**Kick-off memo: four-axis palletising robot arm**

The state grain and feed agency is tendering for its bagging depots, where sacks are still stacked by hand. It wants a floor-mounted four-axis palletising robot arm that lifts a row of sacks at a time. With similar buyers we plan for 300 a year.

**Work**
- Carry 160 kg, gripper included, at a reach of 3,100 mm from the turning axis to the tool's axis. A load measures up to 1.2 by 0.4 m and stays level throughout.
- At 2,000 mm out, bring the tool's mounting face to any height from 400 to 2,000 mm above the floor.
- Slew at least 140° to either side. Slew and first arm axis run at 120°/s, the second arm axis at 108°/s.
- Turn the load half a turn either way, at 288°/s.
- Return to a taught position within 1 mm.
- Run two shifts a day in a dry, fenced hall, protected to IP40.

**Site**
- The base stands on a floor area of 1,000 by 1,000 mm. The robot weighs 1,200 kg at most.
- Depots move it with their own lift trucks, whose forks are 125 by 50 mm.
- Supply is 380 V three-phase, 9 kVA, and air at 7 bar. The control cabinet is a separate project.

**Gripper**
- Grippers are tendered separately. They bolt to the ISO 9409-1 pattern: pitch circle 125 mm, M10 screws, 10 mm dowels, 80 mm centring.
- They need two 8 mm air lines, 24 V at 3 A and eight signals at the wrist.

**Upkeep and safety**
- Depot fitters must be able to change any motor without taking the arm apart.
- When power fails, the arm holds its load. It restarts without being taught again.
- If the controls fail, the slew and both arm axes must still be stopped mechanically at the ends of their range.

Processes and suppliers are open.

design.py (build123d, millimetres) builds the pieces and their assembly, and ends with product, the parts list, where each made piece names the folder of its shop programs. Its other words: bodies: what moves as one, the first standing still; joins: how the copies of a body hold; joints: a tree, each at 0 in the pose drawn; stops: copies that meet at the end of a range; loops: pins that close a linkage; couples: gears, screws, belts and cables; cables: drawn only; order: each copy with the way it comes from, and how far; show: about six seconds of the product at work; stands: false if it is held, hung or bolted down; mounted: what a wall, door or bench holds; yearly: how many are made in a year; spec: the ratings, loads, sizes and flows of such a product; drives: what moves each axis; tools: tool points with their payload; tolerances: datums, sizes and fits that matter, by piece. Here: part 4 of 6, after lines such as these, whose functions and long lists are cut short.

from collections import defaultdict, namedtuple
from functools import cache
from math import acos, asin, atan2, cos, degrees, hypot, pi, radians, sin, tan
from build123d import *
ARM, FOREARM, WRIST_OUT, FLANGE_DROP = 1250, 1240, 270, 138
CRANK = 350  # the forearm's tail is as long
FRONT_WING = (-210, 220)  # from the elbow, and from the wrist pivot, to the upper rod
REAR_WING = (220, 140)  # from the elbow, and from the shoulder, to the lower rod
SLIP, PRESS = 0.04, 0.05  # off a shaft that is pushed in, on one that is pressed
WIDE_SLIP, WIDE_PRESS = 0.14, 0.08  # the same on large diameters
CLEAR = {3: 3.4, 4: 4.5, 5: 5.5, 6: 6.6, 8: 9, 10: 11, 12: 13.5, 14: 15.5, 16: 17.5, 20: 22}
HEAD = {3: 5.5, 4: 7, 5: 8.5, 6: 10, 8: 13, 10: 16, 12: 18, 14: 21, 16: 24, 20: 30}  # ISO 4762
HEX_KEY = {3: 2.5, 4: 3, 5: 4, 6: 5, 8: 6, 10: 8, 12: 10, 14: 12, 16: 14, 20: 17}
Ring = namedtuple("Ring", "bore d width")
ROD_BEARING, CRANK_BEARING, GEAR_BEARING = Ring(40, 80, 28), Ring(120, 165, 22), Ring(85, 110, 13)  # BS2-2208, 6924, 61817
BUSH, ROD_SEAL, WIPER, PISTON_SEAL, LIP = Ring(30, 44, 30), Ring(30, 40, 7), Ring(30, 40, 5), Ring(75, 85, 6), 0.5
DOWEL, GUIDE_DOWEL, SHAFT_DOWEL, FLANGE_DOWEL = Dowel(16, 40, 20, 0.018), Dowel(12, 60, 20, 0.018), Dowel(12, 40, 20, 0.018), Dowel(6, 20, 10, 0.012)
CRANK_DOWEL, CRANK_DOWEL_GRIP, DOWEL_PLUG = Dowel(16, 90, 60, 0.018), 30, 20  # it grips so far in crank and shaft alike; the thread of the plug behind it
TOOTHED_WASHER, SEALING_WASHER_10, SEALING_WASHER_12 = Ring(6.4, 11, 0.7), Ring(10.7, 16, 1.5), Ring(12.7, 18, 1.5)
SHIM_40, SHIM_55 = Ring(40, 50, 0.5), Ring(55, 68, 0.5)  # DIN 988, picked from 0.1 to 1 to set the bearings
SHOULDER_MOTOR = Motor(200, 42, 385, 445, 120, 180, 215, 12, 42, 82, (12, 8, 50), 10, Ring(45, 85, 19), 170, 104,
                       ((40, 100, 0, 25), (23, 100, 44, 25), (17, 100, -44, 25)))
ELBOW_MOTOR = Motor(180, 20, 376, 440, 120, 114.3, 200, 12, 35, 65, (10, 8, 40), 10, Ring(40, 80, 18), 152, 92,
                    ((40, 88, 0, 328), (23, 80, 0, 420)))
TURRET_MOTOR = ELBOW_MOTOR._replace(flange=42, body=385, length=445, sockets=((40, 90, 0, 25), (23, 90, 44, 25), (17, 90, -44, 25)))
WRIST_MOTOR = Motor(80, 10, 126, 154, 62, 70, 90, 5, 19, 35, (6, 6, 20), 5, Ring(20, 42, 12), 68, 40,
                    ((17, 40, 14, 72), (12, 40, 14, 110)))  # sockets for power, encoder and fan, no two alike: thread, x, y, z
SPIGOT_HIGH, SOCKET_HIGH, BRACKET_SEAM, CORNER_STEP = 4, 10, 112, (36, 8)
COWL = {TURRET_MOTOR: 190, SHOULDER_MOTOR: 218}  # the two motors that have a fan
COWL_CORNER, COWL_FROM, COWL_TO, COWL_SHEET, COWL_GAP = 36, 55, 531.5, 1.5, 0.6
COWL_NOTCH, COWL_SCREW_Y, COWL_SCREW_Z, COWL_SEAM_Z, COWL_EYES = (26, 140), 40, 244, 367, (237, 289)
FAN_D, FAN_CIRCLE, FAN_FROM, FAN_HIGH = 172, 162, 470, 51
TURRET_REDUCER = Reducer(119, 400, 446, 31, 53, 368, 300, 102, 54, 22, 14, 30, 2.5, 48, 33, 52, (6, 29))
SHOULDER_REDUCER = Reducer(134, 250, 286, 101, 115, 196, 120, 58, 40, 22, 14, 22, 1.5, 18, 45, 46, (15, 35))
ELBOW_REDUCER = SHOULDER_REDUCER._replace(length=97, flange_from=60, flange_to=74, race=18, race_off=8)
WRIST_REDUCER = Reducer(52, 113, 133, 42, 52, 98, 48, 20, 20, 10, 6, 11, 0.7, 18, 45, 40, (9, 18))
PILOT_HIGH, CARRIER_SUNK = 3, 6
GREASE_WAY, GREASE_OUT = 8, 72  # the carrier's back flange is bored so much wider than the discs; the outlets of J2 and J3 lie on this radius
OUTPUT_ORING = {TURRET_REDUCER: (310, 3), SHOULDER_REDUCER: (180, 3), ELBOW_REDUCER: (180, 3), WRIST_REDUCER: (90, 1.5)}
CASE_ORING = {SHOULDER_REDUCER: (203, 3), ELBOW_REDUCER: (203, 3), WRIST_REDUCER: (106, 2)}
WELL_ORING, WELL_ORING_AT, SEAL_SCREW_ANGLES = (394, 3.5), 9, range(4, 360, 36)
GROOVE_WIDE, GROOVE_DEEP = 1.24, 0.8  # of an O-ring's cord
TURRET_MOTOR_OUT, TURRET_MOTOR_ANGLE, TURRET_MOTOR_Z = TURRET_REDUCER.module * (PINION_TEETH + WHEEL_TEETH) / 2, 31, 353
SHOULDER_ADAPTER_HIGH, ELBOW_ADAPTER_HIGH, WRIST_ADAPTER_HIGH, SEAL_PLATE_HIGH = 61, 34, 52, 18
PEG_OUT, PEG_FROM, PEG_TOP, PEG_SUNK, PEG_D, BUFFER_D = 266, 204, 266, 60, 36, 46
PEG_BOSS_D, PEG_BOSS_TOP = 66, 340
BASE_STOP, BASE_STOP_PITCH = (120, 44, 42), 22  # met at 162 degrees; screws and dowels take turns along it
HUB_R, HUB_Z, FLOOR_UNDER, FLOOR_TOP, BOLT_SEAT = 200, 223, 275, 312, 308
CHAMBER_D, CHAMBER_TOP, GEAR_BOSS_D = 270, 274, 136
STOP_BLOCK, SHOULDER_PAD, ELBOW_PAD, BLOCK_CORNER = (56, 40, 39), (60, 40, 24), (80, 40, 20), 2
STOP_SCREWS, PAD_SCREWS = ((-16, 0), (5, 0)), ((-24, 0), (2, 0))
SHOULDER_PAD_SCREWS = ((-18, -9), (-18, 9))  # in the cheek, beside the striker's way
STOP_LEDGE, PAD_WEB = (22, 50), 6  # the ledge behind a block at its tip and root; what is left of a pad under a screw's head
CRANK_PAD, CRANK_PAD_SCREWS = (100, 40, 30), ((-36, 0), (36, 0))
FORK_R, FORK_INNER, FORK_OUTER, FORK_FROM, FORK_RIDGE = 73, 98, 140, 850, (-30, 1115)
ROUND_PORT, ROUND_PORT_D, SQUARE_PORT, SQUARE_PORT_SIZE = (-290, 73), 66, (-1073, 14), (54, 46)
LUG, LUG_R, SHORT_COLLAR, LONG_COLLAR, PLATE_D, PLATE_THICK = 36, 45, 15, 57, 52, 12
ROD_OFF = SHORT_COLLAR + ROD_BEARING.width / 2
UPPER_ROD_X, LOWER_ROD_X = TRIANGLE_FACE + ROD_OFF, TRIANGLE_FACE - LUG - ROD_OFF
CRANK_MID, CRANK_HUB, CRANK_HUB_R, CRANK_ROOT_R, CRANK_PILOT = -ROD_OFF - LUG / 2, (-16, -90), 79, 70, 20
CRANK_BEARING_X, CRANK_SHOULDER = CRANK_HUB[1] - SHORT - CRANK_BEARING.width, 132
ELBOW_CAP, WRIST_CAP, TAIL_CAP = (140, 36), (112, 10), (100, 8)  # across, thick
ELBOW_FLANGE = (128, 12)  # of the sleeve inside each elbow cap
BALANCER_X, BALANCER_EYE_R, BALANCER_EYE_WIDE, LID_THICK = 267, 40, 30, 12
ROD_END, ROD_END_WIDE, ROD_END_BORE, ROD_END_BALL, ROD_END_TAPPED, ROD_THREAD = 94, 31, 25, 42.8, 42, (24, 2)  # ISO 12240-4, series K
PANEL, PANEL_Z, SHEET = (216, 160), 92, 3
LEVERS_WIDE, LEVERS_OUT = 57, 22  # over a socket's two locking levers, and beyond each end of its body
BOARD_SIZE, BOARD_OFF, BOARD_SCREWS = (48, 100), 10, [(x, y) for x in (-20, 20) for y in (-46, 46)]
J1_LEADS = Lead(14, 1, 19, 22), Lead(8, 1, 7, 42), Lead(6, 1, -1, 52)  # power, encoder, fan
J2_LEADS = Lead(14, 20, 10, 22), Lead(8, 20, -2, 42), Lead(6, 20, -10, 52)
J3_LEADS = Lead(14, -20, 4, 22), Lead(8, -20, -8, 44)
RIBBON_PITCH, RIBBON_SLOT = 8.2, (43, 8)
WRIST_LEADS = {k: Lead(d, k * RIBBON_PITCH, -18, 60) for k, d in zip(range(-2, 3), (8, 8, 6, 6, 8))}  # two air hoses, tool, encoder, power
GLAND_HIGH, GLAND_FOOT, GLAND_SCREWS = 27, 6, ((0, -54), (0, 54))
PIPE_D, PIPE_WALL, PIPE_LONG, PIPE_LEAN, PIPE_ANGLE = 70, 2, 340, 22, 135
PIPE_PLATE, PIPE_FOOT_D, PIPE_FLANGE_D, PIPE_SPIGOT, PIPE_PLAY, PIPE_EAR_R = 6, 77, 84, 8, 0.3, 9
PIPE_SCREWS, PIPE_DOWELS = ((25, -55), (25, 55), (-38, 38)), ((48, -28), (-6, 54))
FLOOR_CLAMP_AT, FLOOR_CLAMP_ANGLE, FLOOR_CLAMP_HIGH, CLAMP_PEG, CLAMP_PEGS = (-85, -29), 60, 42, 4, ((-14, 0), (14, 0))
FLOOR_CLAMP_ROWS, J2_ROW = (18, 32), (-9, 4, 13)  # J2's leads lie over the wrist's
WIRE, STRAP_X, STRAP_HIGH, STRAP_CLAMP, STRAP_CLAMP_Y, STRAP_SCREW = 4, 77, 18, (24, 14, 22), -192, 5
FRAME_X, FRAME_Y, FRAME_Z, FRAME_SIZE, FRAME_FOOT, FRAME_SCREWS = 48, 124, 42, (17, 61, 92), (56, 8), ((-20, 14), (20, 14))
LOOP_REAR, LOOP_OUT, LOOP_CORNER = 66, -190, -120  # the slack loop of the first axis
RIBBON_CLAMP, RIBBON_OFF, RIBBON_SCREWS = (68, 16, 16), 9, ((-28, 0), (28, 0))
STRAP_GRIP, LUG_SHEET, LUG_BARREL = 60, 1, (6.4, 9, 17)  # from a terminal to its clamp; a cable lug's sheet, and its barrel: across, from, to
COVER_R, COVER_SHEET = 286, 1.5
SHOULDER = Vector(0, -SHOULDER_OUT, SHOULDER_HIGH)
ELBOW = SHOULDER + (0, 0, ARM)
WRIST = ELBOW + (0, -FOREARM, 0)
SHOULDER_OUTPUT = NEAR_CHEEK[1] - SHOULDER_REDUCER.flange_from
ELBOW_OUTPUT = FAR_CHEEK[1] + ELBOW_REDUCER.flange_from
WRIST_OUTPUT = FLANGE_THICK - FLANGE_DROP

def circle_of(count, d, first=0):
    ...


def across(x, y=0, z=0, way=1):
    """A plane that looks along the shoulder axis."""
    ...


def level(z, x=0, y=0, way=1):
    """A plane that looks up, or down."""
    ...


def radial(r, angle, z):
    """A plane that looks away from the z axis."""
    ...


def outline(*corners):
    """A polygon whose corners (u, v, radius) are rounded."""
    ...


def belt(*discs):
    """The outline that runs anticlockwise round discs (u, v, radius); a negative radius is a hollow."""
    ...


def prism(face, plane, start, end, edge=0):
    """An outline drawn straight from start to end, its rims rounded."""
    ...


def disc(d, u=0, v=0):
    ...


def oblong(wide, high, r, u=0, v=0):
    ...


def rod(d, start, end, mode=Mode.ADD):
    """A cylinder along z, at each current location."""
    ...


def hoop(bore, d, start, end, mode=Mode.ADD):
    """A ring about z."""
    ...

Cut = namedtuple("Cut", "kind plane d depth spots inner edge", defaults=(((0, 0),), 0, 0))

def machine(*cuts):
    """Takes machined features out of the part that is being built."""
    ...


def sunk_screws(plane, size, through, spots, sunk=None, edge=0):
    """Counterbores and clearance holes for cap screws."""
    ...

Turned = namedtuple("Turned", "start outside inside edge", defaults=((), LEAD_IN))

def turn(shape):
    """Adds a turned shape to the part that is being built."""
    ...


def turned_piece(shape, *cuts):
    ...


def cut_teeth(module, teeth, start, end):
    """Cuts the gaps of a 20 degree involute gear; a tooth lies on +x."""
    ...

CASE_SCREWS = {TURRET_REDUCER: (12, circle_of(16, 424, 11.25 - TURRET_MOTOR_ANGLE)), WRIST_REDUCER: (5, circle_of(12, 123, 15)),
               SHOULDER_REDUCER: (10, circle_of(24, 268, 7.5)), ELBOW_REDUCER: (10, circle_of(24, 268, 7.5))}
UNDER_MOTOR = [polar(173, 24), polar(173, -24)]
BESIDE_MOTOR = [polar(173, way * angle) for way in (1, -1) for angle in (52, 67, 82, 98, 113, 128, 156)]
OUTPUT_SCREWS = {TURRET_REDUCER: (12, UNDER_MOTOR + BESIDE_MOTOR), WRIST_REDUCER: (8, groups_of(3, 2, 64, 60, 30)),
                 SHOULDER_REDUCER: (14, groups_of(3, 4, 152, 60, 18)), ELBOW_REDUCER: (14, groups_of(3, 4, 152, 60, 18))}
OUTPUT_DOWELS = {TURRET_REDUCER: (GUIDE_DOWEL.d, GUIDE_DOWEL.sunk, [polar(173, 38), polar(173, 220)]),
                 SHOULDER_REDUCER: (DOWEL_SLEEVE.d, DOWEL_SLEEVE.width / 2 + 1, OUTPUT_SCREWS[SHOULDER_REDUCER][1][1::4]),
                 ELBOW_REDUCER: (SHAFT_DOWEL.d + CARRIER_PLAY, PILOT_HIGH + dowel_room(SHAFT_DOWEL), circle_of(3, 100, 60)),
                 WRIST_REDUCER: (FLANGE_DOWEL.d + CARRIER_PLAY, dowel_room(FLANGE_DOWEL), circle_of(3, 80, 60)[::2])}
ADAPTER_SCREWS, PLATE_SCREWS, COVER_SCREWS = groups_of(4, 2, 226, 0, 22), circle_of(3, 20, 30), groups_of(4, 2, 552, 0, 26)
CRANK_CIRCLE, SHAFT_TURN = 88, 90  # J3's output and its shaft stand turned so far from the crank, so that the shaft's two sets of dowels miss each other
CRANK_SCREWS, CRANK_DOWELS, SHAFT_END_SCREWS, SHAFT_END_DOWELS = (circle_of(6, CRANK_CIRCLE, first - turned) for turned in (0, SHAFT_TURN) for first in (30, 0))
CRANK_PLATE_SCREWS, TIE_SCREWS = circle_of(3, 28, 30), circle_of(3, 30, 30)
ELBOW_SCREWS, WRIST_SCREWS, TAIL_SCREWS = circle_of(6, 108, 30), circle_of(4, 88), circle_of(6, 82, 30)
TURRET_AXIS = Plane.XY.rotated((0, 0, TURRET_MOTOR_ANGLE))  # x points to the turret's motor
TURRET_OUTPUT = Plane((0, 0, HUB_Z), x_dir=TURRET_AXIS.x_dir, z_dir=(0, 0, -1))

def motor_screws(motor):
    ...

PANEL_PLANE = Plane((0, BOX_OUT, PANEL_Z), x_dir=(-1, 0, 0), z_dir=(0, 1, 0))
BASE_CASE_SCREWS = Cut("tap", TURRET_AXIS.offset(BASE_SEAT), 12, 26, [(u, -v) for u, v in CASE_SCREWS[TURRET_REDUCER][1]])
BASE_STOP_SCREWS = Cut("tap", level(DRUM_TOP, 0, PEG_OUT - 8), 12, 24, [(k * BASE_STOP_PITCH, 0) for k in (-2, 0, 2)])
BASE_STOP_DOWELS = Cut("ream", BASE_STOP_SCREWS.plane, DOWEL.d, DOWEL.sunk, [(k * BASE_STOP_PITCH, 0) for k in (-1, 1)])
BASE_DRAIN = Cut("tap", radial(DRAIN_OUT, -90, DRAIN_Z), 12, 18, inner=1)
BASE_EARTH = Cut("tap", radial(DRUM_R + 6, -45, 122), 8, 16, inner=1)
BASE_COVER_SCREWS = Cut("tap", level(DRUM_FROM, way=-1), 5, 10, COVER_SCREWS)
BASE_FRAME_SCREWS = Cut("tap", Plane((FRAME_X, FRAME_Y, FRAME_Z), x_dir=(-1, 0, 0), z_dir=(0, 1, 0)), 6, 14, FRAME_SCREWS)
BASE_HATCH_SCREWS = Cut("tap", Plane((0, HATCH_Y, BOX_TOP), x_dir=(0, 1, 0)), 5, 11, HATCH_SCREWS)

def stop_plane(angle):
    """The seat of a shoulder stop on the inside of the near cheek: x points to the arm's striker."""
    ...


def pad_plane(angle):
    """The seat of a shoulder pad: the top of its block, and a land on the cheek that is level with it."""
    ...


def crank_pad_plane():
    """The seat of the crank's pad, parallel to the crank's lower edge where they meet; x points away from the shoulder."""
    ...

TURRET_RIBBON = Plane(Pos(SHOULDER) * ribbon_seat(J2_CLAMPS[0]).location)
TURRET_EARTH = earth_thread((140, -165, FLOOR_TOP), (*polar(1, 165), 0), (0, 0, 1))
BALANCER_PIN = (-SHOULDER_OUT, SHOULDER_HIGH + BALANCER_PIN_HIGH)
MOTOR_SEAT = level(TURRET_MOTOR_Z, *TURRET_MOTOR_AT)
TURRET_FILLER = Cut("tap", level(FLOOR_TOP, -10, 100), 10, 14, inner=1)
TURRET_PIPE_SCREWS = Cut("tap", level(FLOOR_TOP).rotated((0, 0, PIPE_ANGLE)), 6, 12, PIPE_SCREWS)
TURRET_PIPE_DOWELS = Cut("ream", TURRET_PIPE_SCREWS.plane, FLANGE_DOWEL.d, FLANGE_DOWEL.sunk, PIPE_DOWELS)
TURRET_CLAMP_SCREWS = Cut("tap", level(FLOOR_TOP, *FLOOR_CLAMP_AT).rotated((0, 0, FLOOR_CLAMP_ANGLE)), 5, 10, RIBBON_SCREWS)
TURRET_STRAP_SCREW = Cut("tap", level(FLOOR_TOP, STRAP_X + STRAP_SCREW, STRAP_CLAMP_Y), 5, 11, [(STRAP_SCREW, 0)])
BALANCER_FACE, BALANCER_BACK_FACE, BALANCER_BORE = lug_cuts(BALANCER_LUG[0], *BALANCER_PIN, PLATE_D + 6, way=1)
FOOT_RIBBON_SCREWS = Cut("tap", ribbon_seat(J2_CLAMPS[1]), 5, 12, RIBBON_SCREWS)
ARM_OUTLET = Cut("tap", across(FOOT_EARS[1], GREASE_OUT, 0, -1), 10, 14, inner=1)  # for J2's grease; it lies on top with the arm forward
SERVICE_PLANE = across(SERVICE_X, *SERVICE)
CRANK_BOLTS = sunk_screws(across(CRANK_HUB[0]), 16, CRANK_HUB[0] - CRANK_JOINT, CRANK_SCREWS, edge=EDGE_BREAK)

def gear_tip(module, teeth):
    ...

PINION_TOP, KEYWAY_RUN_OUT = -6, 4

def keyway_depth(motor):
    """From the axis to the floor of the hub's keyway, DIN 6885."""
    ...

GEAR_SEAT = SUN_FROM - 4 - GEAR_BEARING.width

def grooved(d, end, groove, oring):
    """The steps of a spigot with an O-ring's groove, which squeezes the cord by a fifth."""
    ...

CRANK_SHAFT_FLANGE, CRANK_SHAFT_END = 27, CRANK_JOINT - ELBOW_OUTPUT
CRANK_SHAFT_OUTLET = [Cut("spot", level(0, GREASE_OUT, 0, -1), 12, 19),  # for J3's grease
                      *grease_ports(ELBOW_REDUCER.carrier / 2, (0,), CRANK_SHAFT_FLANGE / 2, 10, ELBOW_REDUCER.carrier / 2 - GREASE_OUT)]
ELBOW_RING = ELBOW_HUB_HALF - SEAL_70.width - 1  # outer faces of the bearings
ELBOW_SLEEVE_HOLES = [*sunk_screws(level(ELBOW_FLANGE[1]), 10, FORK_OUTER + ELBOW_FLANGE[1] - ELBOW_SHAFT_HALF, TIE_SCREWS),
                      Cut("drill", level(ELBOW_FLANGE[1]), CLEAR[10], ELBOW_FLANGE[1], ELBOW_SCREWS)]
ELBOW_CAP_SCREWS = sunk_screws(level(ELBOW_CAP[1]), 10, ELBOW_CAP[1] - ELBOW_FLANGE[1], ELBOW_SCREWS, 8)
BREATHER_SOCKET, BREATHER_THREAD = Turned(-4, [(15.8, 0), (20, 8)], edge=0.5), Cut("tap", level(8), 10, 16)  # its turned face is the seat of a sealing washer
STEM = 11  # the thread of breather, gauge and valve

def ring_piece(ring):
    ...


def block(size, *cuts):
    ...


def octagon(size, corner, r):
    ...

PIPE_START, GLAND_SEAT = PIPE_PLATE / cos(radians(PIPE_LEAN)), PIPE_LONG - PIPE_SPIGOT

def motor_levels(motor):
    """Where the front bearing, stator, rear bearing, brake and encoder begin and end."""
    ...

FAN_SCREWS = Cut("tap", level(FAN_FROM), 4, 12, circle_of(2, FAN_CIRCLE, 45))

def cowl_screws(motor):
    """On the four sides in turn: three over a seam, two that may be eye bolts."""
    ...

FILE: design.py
def motor_frame(motor):
    front, stator, rear, brake, encoder = motor_levels(motor)
    size, relief = motor.frame - 4, HEAD[motor.bolt] + 6
    with BuildPart() as frame:
        with BuildSketch():
            add(octagon(size, size / 12, 2))
            with PolarLocations(motor.circle / 2 + relief, 4, 45):  # channels over the screws
                RectangleRounded(3 * relief, relief, 0.4 * relief, mode=Mode.SUBTRACT)
            if motor in COWL:
                add(octagon(size, 34, 2), mode=Mode.INTERSECT)
        extrude(amount=motor.body)
        extrude(octagon(motor.frame, motor.frame / 12, 2), motor.flange)
        rod(motor.spigot - SLIP, -SPIGOT_HIGH, 0)
        rod(motor.cap, motor.body, motor.length)
        chamfer(frame.faces().sort_by(Axis.Z)[-1].edges(), 3)
        if motor in COWL:  # pads for the cowl, and the fan's posts
            for angle in (0, 90):
                add(prism(Face.make_rect(COWL[motor] - 2 * COWL_SHEET - 0.2, 104), Plane.XY.rotated((0, 0, angle)), COWL_EYES[0] - 14, motor.body - 4))
            with Locations(*FAN_SCREWS.spots):
                rod(12, motor.body, FAN_FROM)
            machine(*cowl_screws(motor), FAN_SCREWS)
        if motor is ELBOW_MOTOR:  # the front bracket's seam, and the stepped corners behind it
            add(prism(Face.make_rect(size + 9, size + 9) - Face.make_rect(size - 2, size - 2), Plane.XY, BRACKET_SEAM - 2, BRACKET_SEAM), mode=Mode.SUBTRACT)
            with BuildSketch(Plane.XY.offset(BRACKET_SEAM)):
                with GridLocations(size, size, 2, 2):
                    Rectangle(2 * CORNER_STEP[0], 2 * CORNER_STEP[0])
                Rectangle(size - 2 * CORNER_STEP[1], size - 2 * CORNER_STEP[1], mode=Mode.SUBTRACT)
            extrude(amount=motor.body - BRACKET_SEAM, mode=Mode.SUBTRACT)
        for d, x, y, z in motor.sockets:
            with Locations(across(x, y, z)):
                rod(d, -30 if x > 50 else -6, SOCKET_HIGH)
        machine(Cut("drill", level(motor.flange), CLEAR[motor.bolt], motor.flange, motor_screws(motor)))
        rod(motor.bearing.bore + 1, -SPIGOT_HIGH, encoder[1], Mode.SUBTRACT)
        for d, span in ((motor.bearing.d, front), (motor.stator, stator), (motor.bearing.d, rear), (0.8 * motor.stator, brake), (0.7 * motor.cap, encoder)):
            rod(d, *span, Mode.SUBTRACT)
    return frame.part


def motor_stator(motor):
    start, end = motor_levels(motor)[1]
    heads = round((end - start) / 8)
    return turned_piece(Turned(start, [(motor.stator - 8, start + heads), (motor.stator, end - heads), (motor.stator - 8, end)], [(motor.rotor + 2, end)]))


def key_place(motor):
    return Plane((keyway_depth(motor) - 0.3 - motor.key[1], 0, PINION_TOP - 3 - motor.key[2] / 2), x_dir=(0, 0, 1), z_dir=(1, 0, 0))


def motor_key(motor):
    with BuildPart() as key:
        with BuildSketch():
            SlotOverall(motor.key[2], motor.key[0])
        extrude(amount=motor.key[1])
    return key.part


def shaft_thread(motor):
    return Cut("tap", level(-motor.reach, way=-1), motor.screw, 2.6 * motor.screw)


def motor_rotor(motor):
    _, (start, end), _, _, encoder = motor_levels(motor)
    heads, journal = round((end - start) / 8), motor.bearing.bore
    with BuildPart() as rotor:
        turn(Turned(-motor.reach, [(motor.shaft - 0.02, 0), (journal, start + heads), (motor.rotor, end - heads), (journal, encoder[0] - 1), (journal / 2, encoder[1] - 2)]))
        add(key_place(motor).location * motor_key(motor), mode=Mode.SUBTRACT)
        machine(shaft_thread(motor))
    return rotor.part


def motor_bearing(motor):
    return ring_piece(motor.bearing._replace(bore=motor.bearing.bore + 0.06))


def motor_brake(motor):
    """Magnet body, armature, friction disc and end plate."""
    (start, end), d = motor_levels(motor)[3], 0.8 * motor.stator
    step = (end - start) / 10
    return turned_piece(Turned(start, [(d, end - 3 * step), (d - 4, end - 2 * step), (d - 12, end - step), (d - 4, end)], [(motor.bearing.bore + 0.4, end)], 0.5))


def motor_encoder(motor):
    start, end = motor_levels(motor)[4]
    return turned_piece(Turned(start, [(0.7 * motor.cap, start + 4), (0.55 * motor.cap, end - 1)], [(motor.bearing.bore / 2 + 0.2, end - 1)], 0.5))


def make_fan():
    with BuildPart() as fan:
        with BuildSketch():
            Circle(FAN_D / 2)
            Circle(FAN_D / 2 - 13, mode=Mode.SUBTRACT)
            Circle(32)
        extrude(amount=FAN_HIGH)
        for angle in (45, 135):
            Box(FAN_D - 10, 6, 5, rotation=(0, 0, angle), align=(Align.CENTER, Align.CENTER, Align.MIN))
        with Locations((0, 0, 28)), PolarLocations(48, 5):
            Box(40, 46, 2, rotation=(35, 0, 0))
        machine(Cut("drill", level(FAN_HIGH), CLEAR[4], FAN_HIGH, FAN_SCREWS.spots))
    return fan.part


# ================================================================ bought: reducers, their insides
def crank_centres(reducer):
    return circle_of(3, reducer.module * (reducer.sun + reducer.planet))


def race_levels(reducer):
    return reducer.front - reducer.race - reducer.race_off, reducer.length - CARRIER_SUNK - reducer.back + 2


def disc_levels(reducer):
    start, end = reducer.front + 0.5, reducer.length - CARRIER_SUNK - reducer.back - 0.5
    return start, (start + end) / 2, end


def pillars(reducer, play=0):
    """The three posts that join the carrier's flanges through the cycloid discs."""
    with BuildSketch() as posts:
        for first in (33, 153, 273):
            SlotArc(Edge.make_circle(0.39 * reducer.carrier, start_angle=first, end_angle=first + 54), 0.135 * reducer.carrier + play)
    return posts.sketch


def case_threads(reducer):
    return [Cut("tap", level(reducer.length), 8, 18, ADAPTER_SCREWS)] if reducer.carrier == SHOULDER_REDUCER.carrier else []


def carrier_threads(reducer):
    size, spots = OUTPUT_SCREWS[reducer]
    return [] if case_threads(reducer) else [Cut("tap", level(0, way=-1), size, min(2.2 * size, reducer.front - 6), spots)]


def oring_groove(oring, z, way):
    middle, cord = sum(oring), oring[1]
    hoop(middle - GROOVE_WIDE * cord, middle + GROOVE_WIDE * cord, z, z + way * GROOVE_DEEP * cord, Mode.SUBTRACT)


def reducer_case(reducer):
    size, spots = CASE_SCREWS[reducer]
    steps = [(reducer.body - WIDE_SLIP, reducer.flange_from), (reducer.flange, reducer.flange_to), (reducer.body - WIDE_SLIP, reducer.length)]
    with BuildPart() as case:
        turn(Turned(CARRIER_SUNK, steps[:3 if reducer.length > reducer.flange_to else 2], [(reducer.carrier + 2, reducer.length)], 0.5))
        for z in race_levels(reducer):
            rod(reducer.carrier + 1 + reducer.race, z, z + reducer.race, Mode.SUBTRACT)
        machine(Cut("drill", level(reducer.flange_to), CLEAR[size], reducer.flange_to - reducer.flange_from, spots), *case_threads(reducer))
        if reducer in CASE_ORING:
            oring_groove(CASE_ORING[reducer], reducer.length, -1)
        else:
            (_, start), (root, end), _ = grooved(reducer.body, reducer.length, reducer.flange_to + WELL_ORING_AT, WELL_ORING)
            hoop(root, reducer.body + 1, start, end, Mode.SUBTRACT)
            with Locations(*[radial(reducer.body / 2, angle, CARRIER_SUNK + 7) for angle in SEAL_SCREW_ANGLES]):  # heads of the screws that keep its output seal
                rod(8, -1, 2.4)
    return case.part


def reducer_carrier(reducer):
    top, pocket, (dowel, deep, dowel_spots) = reducer.length - CARRIER_SUNK, reducer.face[1] + 1, OUTPUT_DOWELS[reducer]
    with BuildPart() as carrier:
        rod(reducer.carrier, 0, reducer.front)
        rod(reducer.carrier, top - reducer.back, top)
        extrude(Plane.XY.offset(reducer.front) * pillars(reducer), top - reducer.back - reducer.front)
        rod(reducer.hole, 0, top, Mode.SUBTRACT)
        rod(reducer.hole + GREASE_WAY, top - reducer.back, top, Mode.SUBTRACT)
        machine(Cut("bore", level(0, way=-1), reducer.pilot, PILOT_HIGH + 1), Cut("ream", level(0, way=-1), dowel, deep, [(u, -v) for u, v in dowel_spots]))
        with Locations(*crank_centres(reducer)):
            rod(gear_tip(reducer.module, reducer.planet) + 2, 0, pocket, Mode.SUBTRACT)
            rod(reducer.crank + 0.06, 0, top - 3, Mode.SUBTRACT)
        for z in race_levels(reducer):
            hoop(reducer.carrier + 0.9 - reducer.race, reducer.carrier + 1, z - 0.05, z + reducer.race + 0.05, Mode.SUBTRACT)
        oring_groove(OUTPUT_ORING[reducer], 0, 1)
        machine(*(carrier_threads(reducer) or sunk_screws(level(top), *OUTPUT_SCREWS[reducer][:1], top, OUTPUT_SCREWS[reducer][1])))
        if reducer is TURRET_REDUCER:
            rod(gear_tip(reducer.module, reducer.sun) + 6, 0, pocket + 2, Mode.SUBTRACT)
            rod(GEAR_BEARING.d, 0, HUB_Z - GEAR_SEAT, Mode.SUBTRACT)
    return carrier.part


def reducer_crank(reducer):
    """A crankshaft with its spur gear and two eccentrics."""
    start, middle, end = disc_levels(reducer)
    with BuildPart() as crank:
        rod(gear_tip(reducer.module, reducer.planet), reducer.face[0] + 0.5, reducer.face[1] - 0.5)
        cut_teeth(reducer.module, reducer.planet, *reducer.face)
        rod(reducer.crank, reducer.face[0], reducer.length - CARRIER_SUNK - 3.1)
        for way, span in ((1, (start - 0.4, middle)), (-1, (middle, end + 0.4))):
            with Locations((way * reducer.crank / 16, 0)):
                rod(1.25 * reducer.crank, *span)
    return crank.part


def reducer_disc(reducer):
    """A cycloid disc, drawn in the middle of its orbit and without its lobes."""
    start, middle, _ = disc_levels(reducer)
    with BuildPart() as wheel:
        with BuildSketch():
            Circle(reducer.carrier / 2)
            Circle(reducer.hole / 2, mode=Mode.SUBTRACT)
            add(pillars(reducer, 0.2), mode=Mode.SUBTRACT)
            with Locations(*crank_centres(reducer)):
                Circle(0.7 * reducer.crank, mode=Mode.SUBTRACT)
        extrude(amount=middle - start - 0.4)
    return wheel.part


def reducer_bearing(reducer):
    return ring_piece(Ring(reducer.carrier + 1 - reducer.race, reducer.carrier + 1 + reducer.race, reducer.race))


# ================================================================ bought: bearings, seals, fasteners and fittings
def inner_ring(ring, proud=0):
    """With its rolling elements or its ball, drawn as a band."""
    wall, end = (ring.d - ring.bore) / 2, ring.width + proud
    return turned_piece(Turned(-proud, [(ring.bore + 0.7 * wall, 0.2 * ring.width), (ring.d - 0.4 * wall, 0.8 * ring.width), (ring.bore + 0.7 * wall, end)],
                               [(ring.bore, end)], 0.6))


def outer_ring(ring):
    wall = (ring.d - ring.bore) / 2
    with BuildPart() as part:
        turn(Turned(0, [(ring.d, ring.width)], [(ring.d - 0.7 * wall, ring.width)], 0.6))
        rod(ring.d - 0.4 * wall + 0.06, 0.2 * ring.width - 0.03, 0.8 * ring.width + 0.03, Mode.SUBTRACT)
    return part.part


def lip_seal(ring):
    r, outer = ring.bore / 2, ring.d / 2
    with BuildPart() as seal:
        revolve(Plane.XZ * outline((r + 0.6, ring.width), (r - 0.1, 2), (r + 1, 0.6), (r + 2.2, 0.6), (r + 2.2, ring.width - 2),
                                   (outer - 2, ring.width - 2), (outer - 2, 0), (outer, 0), (outer, ring.width)), Axis.Z)
    return seal.part


def cup_seal(ring):
    """Its heel stands on z = 0; both lips are drawn into the faces that they press on."""
    inner, outer, top = ring.bore / 2, ring.d / 2, ring.width
    with BuildPart() as seal:
        revolve(Plane.XZ * outline((inner, 0), (outer, 0), (outer + LIP, top), (outer - 1, top), ((inner + outer) / 2, top / 2), (inner + 1, top), (inner - LIP, top)), Axis.Z)
    return seal.part


def o_ring(size):
    with BuildPart() as ring:
        Torus((size[0] + size[1]) / 2, size[1] / 2)
    return ring.part


def hexagon(flats, start, end, mode=Mode.ADD):
    extrude(Plane.XY.offset(start) * outline(*circle_of(6, flats / cos(pi / 6))), end - start, mode=mode)


@cache
def cap_screw(size, length):
    with BuildPart() as screw:
        turn(Turned(-length, [(size, 0), (HEAD[size], size)], edge=min(0.1 * size, 0.6)))
        hexagon(HEX_KEY[size], 0.45 * size, size, Mode.SUBTRACT)
    return screw.part


@cache
def button_screw(size, length):
    head, high = {4: 7.6, 5: 9.5, 8: 14}[size], 0.55 * size  # ISO 7380
    with BuildPart() as screw:
        with BuildSketch(Plane.XZ):
            with BuildLine():
                Polyline((0.4 * size, high), (0, high), (0, -length), (size / 2, -length), (size / 2, 0), (head / 2, 0), (head / 2, 0.15 * high))
                RadiusArc((head / 2, 0.15 * high), (0.4 * size, high), -0.6 * head)
            make_face()
        revolve(axis=Axis.Z)
        hexagon(0.6 * size, 0.35 * high, high, Mode.SUBTRACT)
    return screw.part


def nut(size, flats, high):
    with BuildPart() as part:
        hexagon(flats, 0, high)
        rod(size, 0, high, Mode.SUBTRACT)
    return part.part


def split_ring(ring, gap):
    """A circlip, or a slotted sleeve."""
    with BuildPart() as clip:
        hoop(ring.bore, ring.d, 0, ring.width)
        Box(ring.d, gap, ring.width, align=(Align.MIN, Align.CENTER, Align.MIN), mode=Mode.SUBTRACT)
    return clip.part

def make_dowel(dowel):
    """Drawn at the upper size of m6; it lies captive between two blind or plugged holes."""
    return turned_piece(Turned(0, [(dowel.d + dowel.over, dowel.long)], edge=1))


def make_grease_plug(size):
    with BuildPart() as plug:
        turn(Turned(-size, [(size, 0)], edge=0.6))
        hexagon(size / 2, -0.4 * size, 0, Mode.SUBTRACT)
    return plug.part


def make_standoff():
    return turned_piece(Turned(0, [(4.2, SHEET + BOARD_OFF - 1)], [(3, SHEET + BOARD_OFF - 1)], 0))


def make_eye_bolt():
    with BuildPart() as bolt:  # DIN 580 M8
        turn(Turned(-13, [(8, 0), (20, 6)]))
        with Locations(Plane.XZ.shift_origin((0, 0, 19))):
            Torus(14, 4)
    return bolt.part


def buffer_pad(size, spots):
    return block(size, *sunk_screws(level(size[2]), 6, size[2], spots, size[2] - PAD_WEB))


def make_peg_buffer():
    return turned_piece(Turned(PEG_FROM, [(BUFFER_D, PEG_TOP - 2)], [(PEG_D - 0.8, PEG_TOP - 2)], 2))


def make_rod_end():
    """The housing of the balancer's lower joint: its shank points to -z, its pin lies along x."""
    with BuildPart() as end:
        add(prism(disc(60), Plane.YZ, -11, 11, 2))
        rod(33.5, -ROD_END, -31)
        add(prism(Face.make_rect(20, 26), Plane.XY, -36, -22))
        hexagon(36, -ROD_END, 12 - ROD_END)
        Sphere(ROD_END_BALL / 2 + 0.05, mode=Mode.SUBTRACT)
        rod(ROD_THREAD[0], -ROD_END, ROD_END_TAPPED - ROD_END, Mode.SUBTRACT)
    return end.part


def make_rod_end_ball():
    with BuildPart() as ball:
        Sphere(ROD_END_BALL / 2)
        Box(2 * ROD_END_BALL, 2 * ROD_END_BALL, ROD_END_WIDE, mode=Mode.INTERSECT)
        Hole(ROD_END_BORE / 2)
    return ball.part


def capped_fitting(edge, *steps, spanner=0):
    """The breather, the pressure gauge in its rubber boot, or the charging valve with the cap on its neck; spanner is the height of a hexagon."""
    with BuildPart() as fitting:
        turn(Turned(-STEM, [(10, 0), *steps], edge=0))
        fillet(fitting.faces().sort_by(Axis.Z)[-1].edges(), edge)
        if spanner:
            hexagon(17, 0, spanner)
    return fitting.part


def plug_outlet(d):
    """Where the cable leaves an angled plug."""
    return Vector(0.9 * d, 0, SOCKET_HIGH + 0.5 * d + 3)


def angled_plug(d):
    outlet = plug_outlet(d)
    with BuildPart() as plug:
        turn(Turned(1, [(d + 6, SOCKET_HIGH + 4), (0.9 * d, outlet.Z + 0.45 * d)], [(d, SOCKET_HIGH), (0, outlet.Z + 0.45 * d)]))
        with Locations(across(0, 0, outlet.Z)):
            rod(0.7 * d, 0, outlet.X)
    return plug.part


def make_panel_socket(size):
    """A bulkhead housing with a locking lever at each end, drawn shut."""
    (long, wide), pitch = size.cutout, 2 * size.screws[-1][0]
    body, half = pitch - 10, LEVERS_WIDE / 2
    with BuildPart() as socket:
        extrude(oblong(pitch + 10, 43, 4), 4)
        extrude(oblong(body, 43, 5), 28)
        extrude(oblong(long - 1, wide - 1, 2), -22)
        for way in (-1, 1):
            pivot, grip = (way * (body / 2 - 18), 12), (way * (body / 2 + LEVERS_OUT - 4), 38)
            add([prism(disc(d, *at), Plane.XZ, 1 - half, half - 1) for d, at in ((8, pivot), (7, grip))])
            add([prism(belt((*pivot, 8), (*grip, 4)), Plane.XZ, side * (half - 2), side * half) for side in (-1, 1)])
        extrude(Plane.XY.offset(28) * oblong(long, wide, 3), -10, mode=Mode.SUBTRACT)
        machine(Cut("drill", level(4), CLEAR[4], 4, size.screws))
    return socket.part


LEADS = [*J1_LEADS, *J2_LEADS, *J3_LEADS, *WRIST_LEADS.values()]


def make_harness_frame():
    """Grips every lead in the base, between the service loop and that of the first axis. Its foot faces the connector box."""
    thick, high, long = FRAME_SIZE
    with BuildPart() as part:
        extrude(oblong(FRAME_FOOT[0], high, 4), FRAME_FOOT[1])
        extrude(oblong(thick, high, 2), -long)
        machine(Cut("drill", level(FRAME_FOOT[1]), CLEAR[6], FRAME_FOOT[1], FRAME_SCREWS),
                *[Cut("drill", across(thick / 2, lead.low - FRAME_Z, LOOP_REAR + lead.x - FRAME_Y), lead.d, thick) for lead in LEADS])
    return part.part


def make_harness_gland():
    """Grips every lead on the turret, and roofs the standpipe."""
    with BuildPart() as gland:
        extrude(oblong(20, 124, 8), GLAND_FOOT)
        rod(PIPE_D + 7, 0, GLAND_HIGH)
        rod(PIPE_D + 2, 0, PIPE_SPIGOT + 2, Mode.SUBTRACT)
        machine(Cut("drill", level(GLAND_FOOT), CLEAR[5], GLAND_FOOT, GLAND_SCREWS),
                *[Cut("drill", level(GLAND_HIGH).rotated((0, 0, -PIPE_ANGLE)), lead.d, GLAND_HIGH, [(lead.x, lead.y)]) for lead in LEADS])
    return gland.part


def make_floor_clamp():
    """Keeps the leads of J2 and the wrist low, where they pass under the crank."""
    low, high = FLOOR_CLAMP_ROWS
    with BuildPart() as clamp:
        add(block((*RIBBON_CLAMP[:2], FLOOR_CLAMP_HIGH), Cut("drill", level(FLOOR_CLAMP_HIGH), CLEAR[5], FLOOR_CLAMP_HIGH, RIBBON_SCREWS)))
        with Locations(*CLAMP_PEGS):
            rod(CLAMP_PEG, -CLAMP_PEG, 0)
        ways = [oblong(*RIBBON_SLOT, 3, 0, low), *(disc(lead.d, u, high) for lead, u in zip(J2_LEADS, J2_ROW))]
        add([prism(way, Plane.XZ, -20, 20) for way in ways], mode=Mode.SUBTRACT)
    return clamp.part


def ribbon_clamp(hole):
    with BuildPart() as clamp:
        add(block(RIBBON_CLAMP, Cut("drill", level(RIBBON_CLAMP[2]), hole, RIBBON_CLAMP[2], RIBBON_SCREWS)))
        add(prism(oblong(*RIBBON_SLOT, 3, 0, RIBBON_OFF), Plane.XZ, -20, 20), mode=Mode.SUBTRACT)
    return clamp.part


def make_strap_clamp():
    with BuildPart() as clamp:
        add(block(STRAP_CLAMP, Cut("drill", level(STRAP_CLAMP[2], STRAP_SCREW), CLEAR[5], STRAP_CLAMP[2])))
        add(prism(disc(WIRE, -STRAP_SCREW, STRAP_HIGH), Plane.XZ, -20, 20), mode=Mode.SUBTRACT)
    return clamp.part


def make_cable_lug():
    d, start, end = LUG_BARREL
    with BuildPart() as lug:
        extrude(belt((0, 0, TOOTHED_WASHER.d / 2), (start + 1, 0, 2)), LUG_SHEET)
        Hole(TOOTHED_WASHER.bore / 2)
        with Locations(across(0, 0, d / 2 - 0.2)):
            rod(d, start, end)
            rod(WIRE, end - 2, end, Mode.SUBTRACT)
    return lug.part


def grommet(face, slant):
    """Fills a port of the forearm round the leads, which pass it at a slant."""
    with BuildPart() as plug:
        add(prism(face, Plane.XY, -10, 0, 1.5))
        add(prism(oblong(*RIBBON_SLOT[::-1], 3), level(-5).rotated((0, slant, 0)), -30, 30), mode=Mode.SUBTRACT)
    return plug.part


def make_round_grommet():
    return grommet(disc(ROUND_PORT_D + 0.6), 36)


def make_square_grommet():
    return grommet(oblong(*SQUARE_PORT_SIZE, 5), 0)  # the leads leave squarely, behind the swing of the wrist's horn


BULKHEAD = 16  # length of a fitting's thread behind its collar


def make_air_fitting():
    with BuildPart() as fitting:
        hexagon(19, 0, 6)
        rod(16, -BULKHEAD, 22)
        rod(6, -BULKHEAD, 22, Mode.SUBTRACT)
    return fitting.part


def make_tool_socket():
    return turned_piece(Turned(-BULKHEAD, [(16, 0), (26, 4), (20, 14)], [(0, 6), (15, 14)], 0.5))


# ================================================================ where each copy sits, and the order of assembly
X, Y, Z = Vector(1, 0, 0), Vector(0, 1, 0), Vector(0, 0, 1)
FLIP = Rot(180, 0, 0)
places, bodies, joins, pieces = defaultdict(list), defaultdict(list), [], {}


def frame(place):
    return place.location if isinstance(place, Plane) else place


def point(place, *xyz):
    return (frame(place) * Pos(*xyz)).position


def heading(place, way=Z):
    return point(place, *way) - frame(place).position


def copy(piece, body, place, *joined):
    """Places one copy; joined is (other copy, kind) for each of its joins."""
    places[piece].append(frame(place))
    name = f"{piece}-{len(places[piece])}"
    bodies[body].append(name)
    joins.extend([name, *join] for join in joined)
    return name


def last(piece):
    return f"{piece}-{len(places[piece])}"


def step(names, way, travel):
    return {"put": names, "from": [round(v, 6) for v in way], "travel": travel}


def put(piece, body, place, travel, *joined, way=1):
    """One copy that comes along its own z axis."""
    return step([copy(piece, body, place, *joined)], heading(place) * way, travel)


def group(name, steps, way, travel):
    return [{"group": name, "steps": steps}, step([f"@{name}"], way, travel)]


def screws(size, length, body, place, spots=((0, 0),), kind="Screw"):
    """Screws whose heads bear on the plane of place."""
    piece = f"{kind} M{size}x{length}"
    pieces[piece] = {"bought": f"{'ISO4762' if kind == 'Screw' else 'ISO7380'} M{size}x{length}", "finish": "zinc steel" if kind == "Screw" else "blackened steel"}
    return step([copy(piece, body, frame(place) * Pos(*spot)) for spot in spots], heading(place), length + 60)


def bearing(name, inner_body, outer_body, place, way, travel=60, on=(), within=()):
    return step([copy(f"{name} inner", inner_body, place, *on), copy(f"{name} outer", outer_body, place, *within)], way, travel)


def dowels(piece, body, place, holes, host, travel=40):
    """Dowels that are pressed to the floor of their holes."""
    floor = frame(place) * holes.plane.offset(-holes.depth).location
    return step([copy(piece, body, floor * Pos(*spot), (host, "press")) for spot in holes.spots], heading(floor), travel)


def oring(size, body, place, way=1):
    piece = f"O-ring {size[0]:.0f}"
    pieces[piece] = {"bought": f"ORING {size[0]}x{size[1]}", "material": "rubber FKM"}
    return put(piece, body, place, 30, way=way)


def plugs(size, body, place, cuts):
    return [put(f"Grease plug M{size}", body, frame(place) * cut.plane.location * Pos(0, 0, -1), 30) for cut in cuts if cut.kind == "tap"]


joints, couples = [], []


def hinge(name, on, moves, at, axis, **more):
    joints.append({"name": name, "type": "hinge", "on": on, "moves": moves, "at": at, "axis": axis, **more})


def reducer_unit(axis, reducer, fixed, output, place):
    """The parts of a reducer; each crankshaft is a body of its own."""
    names = [copy(f"{axis} reducer case", fixed, place), copy(f"{axis} reducer carrier", output, place)]
    names += [copy(f"{axis} main bearing", fixed, place * Pos(0, 0, z)) for z in race_levels(reducer)]
    names += [copy(f"{axis} cycloid disc", output, place * Pos(0, 0, z)) for z in disc_levels(reducer)[:2]]
    return names + [copy(f"{axis} crankshaft", f"{axis} crankshaft {k}", place * Pos(*spot)) for k, spot in enumerate(crank_centres(reducer), 1)]


def reducer_joints(axis, reducer, output, place, joint, about):
    """A crankshaft turns backward once for each pin of the case while the output turns once."""
    for k, spot in enumerate(crank_centres(reducer), 1):
        hinge(f"{axis} crankshaft {k}", output, f"{axis} crankshaft {k}", point(place, *spot, reducer.front), about)
        couples.append({"follows": f"{axis} crankshaft {k}", "drive": joint, "ratio": -reducer.pins,
                        "between": [f"{axis} crankshaft-{k}", f"{axis} reducer carrier-1"], "unit": True})


def motor_steps(axis, size, motor, body, place):
    """A motor as it is delivered, and its key."""
    levels = motor_levels(motor)
    names = [copy(f"{size} motor {part}", body, place) for part in ("frame", "stator", "brake", "encoder")]
    names += [copy(f"{size} motor bearing", body, place * Pos(0, 0, levels[k][0])) for k in (0, 2)]
    rotor = ROTORS[axis]
    return [{"put": names + [copy(f"{size} motor rotor", f"{axis} rotor", rotor)]}, put(f"{size} motor key", f"{axis} rotor", rotor * key_place(motor).location, 120)]


def pinion_steps(axis, name, gear, screw):
    seat = gear.shape.inside[0][1] if len(gear.shape.inside) > 2 else gear.start
    return [put(name, f"{axis} rotor", ROTORS[axis], 100, way=-1), screws(gear.motor.screw, screw, f"{axis} rotor", ROTORS[axis] * Pos(0, 0, seat) * FLIP)]


def cowl_steps(name, motor, place, eyes):
    """The cowl is welded to its grille, slid over the fan and the motor and screwed to its pads."""
    steps = [put("Fan", "turret", place * Pos(0, 0, FAN_FROM), 30), screws(4, 60, "turret", place * Pos(0, 0, FAN_FROM + FAN_HIGH), FAN_SCREWS.spots)]
    grille = copy(f"{name} fan grille", "turret", place * Pos(0, 0, COWL_TO))
    halves = [put(f"{name} cowl half", "turret", place * Rot(0, 0, angle), 40, (grille, "weld"), way=-1) for angle in (0, 180)]
    steps += group(f"{name} cowl", [{"put": [grille]}, *halves], heading(place), 520)
    for side, cut in enumerate(cowl_screws(motor)):
        face = place * cut.plane.offset(COWL_SHEET).location
        steps.append(screws(8, 12, "turret", face, [spot for k, spot in enumerate(cut.spots) if (side, k) not in eyes], "Button screw") | {"travel": 40})
        steps += [put("Eye bolt", "turret", face * Pos(*spot), 30) for k, spot in enumerate(cut.spots) if (side, k) in eyes]
    return steps


def plug_places(motor, place, turns):
    return [place * across(*socket[1:]).location * Rot(0, 0, angle) for socket, angle in zip(motor.sockets, turns)]


def plug_steps(motor, body, seats):
    return [put(f"Plug M{socket[0]}", body, seat, 25) for socket, seat in zip(motor.sockets, seats)]


def hub_steps(name, ring, seal_name, seal, shaft_body, body, hub, faces):
    """Two taper roller bearings and their seals, pressed into a hub from its two faces."""
    steps = []
    for face in faces:
        steps.append(bearing(name, shaft_body, body, face * Pos(0, 0, -seal.width - 1 - ring.width), heading(face), within=[(hub, "press")]))
        steps.append(put(seal_name, body, face * Pos(0, 0, -seal.width), 30, (hub, "press")))
    return steps


def plate_steps(body, place, kind="Screw", piece="End plate", high=PLATE_THICK, length=25):
    return [put(piece, body, place, 30), screws(8, length, body, place * Pos(0, 0, high), PLATE_SCREWS, kind) | {"travel": 32}]


def pin_steps(piece, body, place):
    """A rod's pin, pushed into its lug and held from behind."""
    return [put(piece, body, place, 45), *plate_steps(body, place * Pos(0, 0, -LUG) * Rot(0, 180, 0))]


def rod_steps(tube, body, start, way, length, side, pin_bodies):
    """A tube welded between two eyes, and their bearings, which go in from that side."""
    steps = [{"put": [copy(tube, body, Plane(start, x_dir=X, z_dir=way))]}]
    eyes = [Plane(start, x_dir=way, z_dir=side).location, Plane(start + way * length, x_dir=-way, z_dir=side).location]
    names = [copy("Rod eye", body, eye, (last(tube), "weld")) for eye in eyes]
    steps += [step([name], -heading(eye, X), 40) for name, eye in zip(names, eyes)]
    for name, eye, pin_body in zip(names, eyes, pin_bodies):
        steps.append(bearing("Rod bearing", pin_body, body, eye * Pos(0, 0, -ROD_BEARING.width / 2), side))
        steps.append(put("Circlip", body, eye * Pos(0, 0, ROD_BEARING.width / 2), 30, (name, "snap")))
    return steps


def side_face(centre, x, way=1):
    return across(x, centre.Y, centre.Z, way).location


def cap_steps(piece, shim, body, centre, way, ring, face):
    """A shim that slides along the shaft to the bearing's inner ring, and the cap that bears on it."""
    return [put(f"Shim {shim.bore}", body, side_face(centre, way * ring, way), 80), put(piece, body, side_face(centre, way * face, way), 80)]


def elbow_steps(piece, way):
    """A shim and a sleeve, which is screwed to the shaft, and the cap over them."""
    face = side_face(ELBOW, way * FORK_OUTER, way)
    return [*cap_steps("Elbow sleeve", SHIM_55, "upright arm", ELBOW, way, ELBOW_RING, FORK_OUTER),
            screws(10, 35, "upright arm", face * Pos(0, 0, ELBOW_FLANGE[1] - ELBOW_SLEEVE_HOLES[0].depth), TIE_SCREWS),
            put(piece, "upright arm", face, 40), screws(10, 50, "upright arm", face * Pos(0, 0, ELBOW_CAP[1] - ELBOW_CAP_SCREWS[0].depth), ELBOW_SCREWS)]


def panel_fitting(piece, body, place, spots):
    """Fittings go through a plate from outside, and take a nut behind it."""
    return [step([copy(piece, body, place * Pos(*spot, SHEET)) for spot in spots], heading(place), 40),
            step([copy("Panel nut", body, place * Pos(*spot) * FLIP * Rot(0, 0, 30)) for spot in spots], -heading(place), 30)]


AT_SHOULDER, AT_ELBOW, AT_WRIST, HOME = Pos(SHOULDER), Pos(ELBOW), Pos(WRIST), Location()
J1_REDUCER, J2_REDUCER, J3_FACE = TURRET_OUTPUT.location, side_face(SHOULDER, SHOULDER_OUTPUT), side_face(SHOULDER, ELBOW_OUTPUT, -1)
J3_REDUCER, J4_REDUCER = J3_FACE * Rot(0, 0, -SHAFT_TURN), Pos(WRIST + (0, -WRIST_OUT, WRIST_OUTPUT))
J2_ADAPTER, J3_ADAPTER, J4_ADAPTER = (p * Pos(0, 0, r.length) for p, r in ((J2_REDUCER, SHOULDER_REDUCER), (J3_FACE, ELBOW_REDUCER), (J4_REDUCER, WRIST_REDUCER)))
J1_MOTOR = MOTOR_SEAT.location * Rot(0, 0, 90)
J2_MOTOR = J2_ADAPTER * Pos(0, 0, SHOULDER_ADAPTER_HIGH)
J3_MOTOR = J3_ADAPTER * Pos(0, 0, ELBOW_ADAPTER_HIGH) * Rot(0, 0, 90)
J4_MOTOR = J4_ADAPTER * Pos(0, 0, WRIST_ADAPTER_HIGH) * Rot(0, 0, 90)
ROTORS = {"J1": MOTOR_SEAT.location * Rot(0, 0, TURRET_MOTOR_ANGLE), "J2": J2_MOTOR, "J3": J3_MOTOR * Rot(0, 0, -90 - SHAFT_TURN), "J4": J4_MOTOR * Rot(0, 0, -90)}
J1_PLUGS, J2_PLUGS = plug_places(TURRET_MOTOR, J1_MOTOR, (90, 90, 90)), plug_places(SHOULDER_MOTOR, J2_MOTOR, (90, 90, 90))
J3_PLUGS, J4_PLUGS = plug_places(ELBOW_MOTOR, J3_MOTOR, (180, 180)), plug_places(WRIST_MOTOR, J4_MOTOR, (180, 180))
TOOL = WRIST + (0, -WRIST_OUT, -FLANGE_DROP)
CRANK_PIN, TAIL_PIN = SHOULDER + Y * CRANK, ELBOW + Y * CRANK
CRANK_SHAFT_AT, CRANK_PLATE_AT = side_face(SHOULDER, ELBOW_OUTPUT) * Rot(0, 0, SHAFT_TURN), side_face(CRANK_PIN, -ROD_OFF - LUG) * Rot(0, 180, 0)
LOWER_PINS = [centre + (LOWER_ROD_X, *REAR_WING) for centre in (SHOULDER, ELBOW)]
UPPER_PINS = [centre + (UPPER_ROD_X, *FRONT_WING) for centre in (ELBOW, WRIST)]
BALANCER = Pos(ELBOW + X * BALANCER_X) * FLIP
BALANCER_FOOT = Vector(BALANCER_X, *BALANCER_PIN)
PANEL_AT, SERVICE_AT = PANEL_PLANE.location, AT_WRIST * SERVICE_PLANE.location
PIPE_AT = TURRET_PIPE_SCREWS.plane.location * Rot(0, PIPE_LEAN, 0)
GLAND_AT = PIPE_AT * Pos(0, 0, GLAND_SEAT)
HATCH_AT = BASE_HATCH_SCREWS.plane.location
BOARD = HATCH_AT * Pos(0, 0, 1 - BOARD_OFF) * FLIP
SEAL_PLATE_AT = MOTOR_SEAT.offset(-SPIGOT_HIGH - SEAL_PLATE_HIGH).location


def face_ring(reducer, body, place):
    size = OUTPUT_ORING[reducer]
    return oring(size, body, place * Pos(0, 0, 0.4 * size[1]), -1)


def back_ring(reducer, body, place):
    size = CASE_ORING[reducer]
    return oring(size, body, place * Pos(0, 0, reducer.length - 0.4 * size[1]))


def earth_steps(body, place, terminal):
    """A toothed washer on the bare casting, the strap's lug, and their screw."""
    seat = place * terminal.plane.location
    return [put("Toothed washer", body, seat, 30), put("Cable lug", body, seat * Pos(0, 0, TOOTHED_WASHER.width), 30),
            screws(6, 12, body, seat * Pos(0, 0, TOOTHED_WASHER.width + LUG_SHEET))]


def strap_steps(body, place, screw):
    seat = place * screw.plane.location
    return [put("Strap clamp", body, seat, 60), screws(5, 30, body, seat * Pos(0, 0, STRAP_CLAMP[2]), screw.spots)]


def ribbon_steps(piece, body, seat):
    return [put(piece, body, seat, 40), screws(5, 25, body, seat * Pos(0, 0, RIBBON_CLAMP[2]), RIBBON_SCREWS)]


def socket_face(plane):
    return BALANCER * plane.location * BREATHER_THREAD.plane.location


def gas_steps(piece, plane):
    """A fitting whose hexagon squeezes a bonded washer on its socket."""
    return [put("Sealing washer 10", "balancer", socket_face(plane), 30), put(piece, "balancer", socket_face(plane) * Pos(0, 0, SEALING_WASHER_10.width), 30)]


def stop_steps(angle):
    seat, pad = stop_plane(angle).location, pad_plane(angle).location
    return [put("Stop block", "turret", seat, 60), screws(12, 45, "turret", seat * Pos(0, 0, STOP_BLOCK[2] - 13), STOP_SCREWS),
            put("Shoulder pad", "turret", pad, 40), screws(6, 16, "turret", pad * Pos(0, 0, PAD_WEB), SHOULDER_PAD_SCREWS)]


# Cap screws are of class 12.9. They and the balancer's threads are set with thread locker, grease and dowel plugs with sealant.
# Frame, gland, clamps and grommets are split and close round the harness, which is drawn in last; each is one piece here
order = [
    # base and first axis
    {"put": [copy("Base", "base", HOME)]},
    step([copy("Harness frame", "base", BASE_FRAME_SCREWS.plane)], -Z, 90),
    screws(6, 20, "base", BASE_FRAME_SCREWS.plane.offset(FRAME_FOOT[1]), FRAME_SCREWS) | {"travel": 340},
    put("Floor cover", "base", BASE_COVER_SCREWS.plane, 40),
    screws(5, 10, "base", BASE_COVER_SCREWS.plane.offset(COVER_SHEET), COVER_SCREWS, "Button screw"),
    put("Cable sleeve", "base", HOME, 140, ("Base-1", "press")),
    dowels("Dowel", "base", HOME, BASE_STOP_DOWELS, "Base-1"), put("Base stop", "base", BASE_STOP_SCREWS.plane, 40),
    screws(12, 50, "base", BASE_STOP_SCREWS.plane.offset(BASE_STOP[2] - 13), BASE_STOP_SCREWS.spots),
    put("Sealing washer 12", "base", BASE_DRAIN.plane, 30), screws(12, 16, "base", BASE_DRAIN.plane.offset(SEALING_WASHER_12.width)),
    screws(8, 12, "base", BASE_EARTH.plane),
    *group("J1 reducer", [{"put": reducer_unit("J1", TURRET_REDUCER, "base", "turret", J1_REDUCER)},
                          # pressed in with the carrier's back on an anvil; they guide the turret down before its seal meets the sleeve and its seat the gear's bearing
                          step([copy("Guide dowel", "turret", J1_REDUCER * Pos(*spot, GUIDE_DOWEL.sunk) * FLIP, ("J1 reducer carrier-1", "press"))
                                for spot in OUTPUT_DOWELS[TURRET_REDUCER][2]], Z, 40),
                          face_ring(TURRET_REDUCER, "turret", J1_REDUCER),
                          oring(WELL_ORING, "base", J1_REDUCER * Pos(0, 0, TURRET_REDUCER.flange_to + WELL_ORING_AT)) | {"travel": 80}], Z, 240),
    screws(12, 45, "base", TURRET_AXIS.offset(HUB_Z - TURRET_REDUCER.flange_from), BASE_CASE_SCREWS.spots),
    *group("centre gear", [{"put": [copy("Centre gear", "centre gear", TURRET_AXIS)]}, put("Centre wheel", "centre gear", TURRET_AXIS, 70, ("Centre gear-1", "press")),
                           bearing("Gear bearing", "centre gear", "turret", Pos(0, 0, GEAR_SEAT), -Z, on=[("Centre gear-1", "press")]),
                           bearing("Gear bearing", "centre gear", "turret", Pos(0, 0, CHAMBER_TOP), Z, on=[("Centre gear-1", "press")])], Z, 180),
    *group("turret", [{"put": [copy("Turret", "turret", HOME)]}, dowels("Foot dowel", "turret", HOME, TURRET_PIPE_DOWELS, "Turret-1"),
                      put("Seal 70", "turret", Pos(0, 0, CHAMBER_TOP + GEAR_BEARING.width + 3), 100, ("Turret-1", "press"), way=-1),
                      put("Stop peg", "turret", Pos(0, -PEG_OUT, 0), 80, way=-1), screws(12, 30, "turret", Pos(0, -PEG_OUT, PEG_BOSS_TOP)),
                      *pin_steps("Balancer pin", "turret", BALANCER_FACE.plane.location),
                      put("Peg buffer", "turret", Pos(0, -PEG_OUT, 0), 80, ("Stop peg-1", "press"), way=-1)], Z, 200),
    screws(12, 110, "turret", TURRET_AXIS.offset(BOLT_SEAT), BESIDE_MOTOR), screws(12, 140, "turret", TURRET_AXIS.offset(TURRET_MOTOR_Z - 13), UNDER_MOTOR),
    *plugs(10, "turret", HOME, [TURRET_FILLER]),
    *group("standpipe", [{"put": [copy("Standpipe foot", "turret", TURRET_PIPE_SCREWS.plane)]}, put("Standpipe", "turret", PIPE_AT, 40, ("Standpipe foot-1", "weld")),
                         put("Standpipe flange", "turret", GLAND_AT * Pos(0, 0, -PIPE_PLATE), 40, ("Standpipe-1", "weld"))], Z, 60),
    screws(6, 16, "turret", TURRET_PIPE_SCREWS.plane.offset(PIPE_PLATE), PIPE_SCREWS),
    put("Harness gland", "turret", GLAND_AT, 60), screws(5, 12, "turret", GLAND_AT * Pos(0, 0, GLAND_FOOT), GLAND_SCREWS),

    put("Floor clamp", "turret", TURRET_CLAMP_SCREWS.plane, 60), screws(5, 50, "turret", TURRET_CLAMP_SCREWS.plane.offset(FLOOR_CLAMP_HIGH), RIBBON_SCREWS),
    *earth_steps("turret", HOME, TURRET_EARTH), *strap_steps("turret", HOME, TURRET_STRAP_SCREW), *ribbon_steps("Shoulder clamp", "turret", TURRET_RIBBON.location),
    put("Crank pad", "turret", crank_pad_plane(), 60), screws(6, 16, "turret", crank_pad_plane().offset(PAD_WEB), CRANK_PAD_SCREWS),

    # shoulder
    {"group": "upright arm", "steps": [
        {"put": [copy("Upright arm", "upright arm", AT_SHOULDER)]}, *plugs(10, "upright arm", AT_SHOULDER, [ARM_OUTLET]),
        *ribbon_steps("Shoulder clamp", "upright arm", AT_SHOULDER * FOOT_RIBBON_SCREWS.plane.location),
        *group("crank shaft", [{"put": [copy("Crank shaft", "crank", CRANK_SHAFT_AT)]}, *plugs(10, "crank", CRANK_SHAFT_AT, CRANK_SHAFT_OUTLET),
                               bearing("Crank bearing", "crank", "upright arm", side_face(SHOULDER, CRANK_BEARING_X), X, on=[("Crank shaft-1", "press")])], -X, 100),
        {"put": [copy("Crank", "crank", AT_SHOULDER)], "path": [[44, 0, 0], [0, 220, 0]]},
        # snug, with the pair's marks in line; once the dowels are in, they are tightened through the arm's near ear
        screws(16, 60, "crank", side_face(SHOULDER, CRANK_HUB[0] - CRANK_BOLTS[0].depth), CRANK_SCREWS) | {"travel": 260}]},
    step(["@upright arm"], -Y, 700),
    # an anvil backs the crank through the arm's near ear for both sets of dowels
    step([copy("Crank dowel", "crank", CRANK_SHAFT_AT * Pos(*spot, CRANK_SHAFT_END - CRANK_DOWEL.sunk), ("Crank shaft-1", "press"), ("Crank-1", "press"))
          for spot in SHAFT_END_DOWELS], -X, 180),
    step([copy("Dowel plug", "crank", CRANK_SHAFT_AT * Pos(*spot, 1 - PILOT_HIGH) * FLIP) for spot in SHAFT_END_DOWELS], -X, 100),
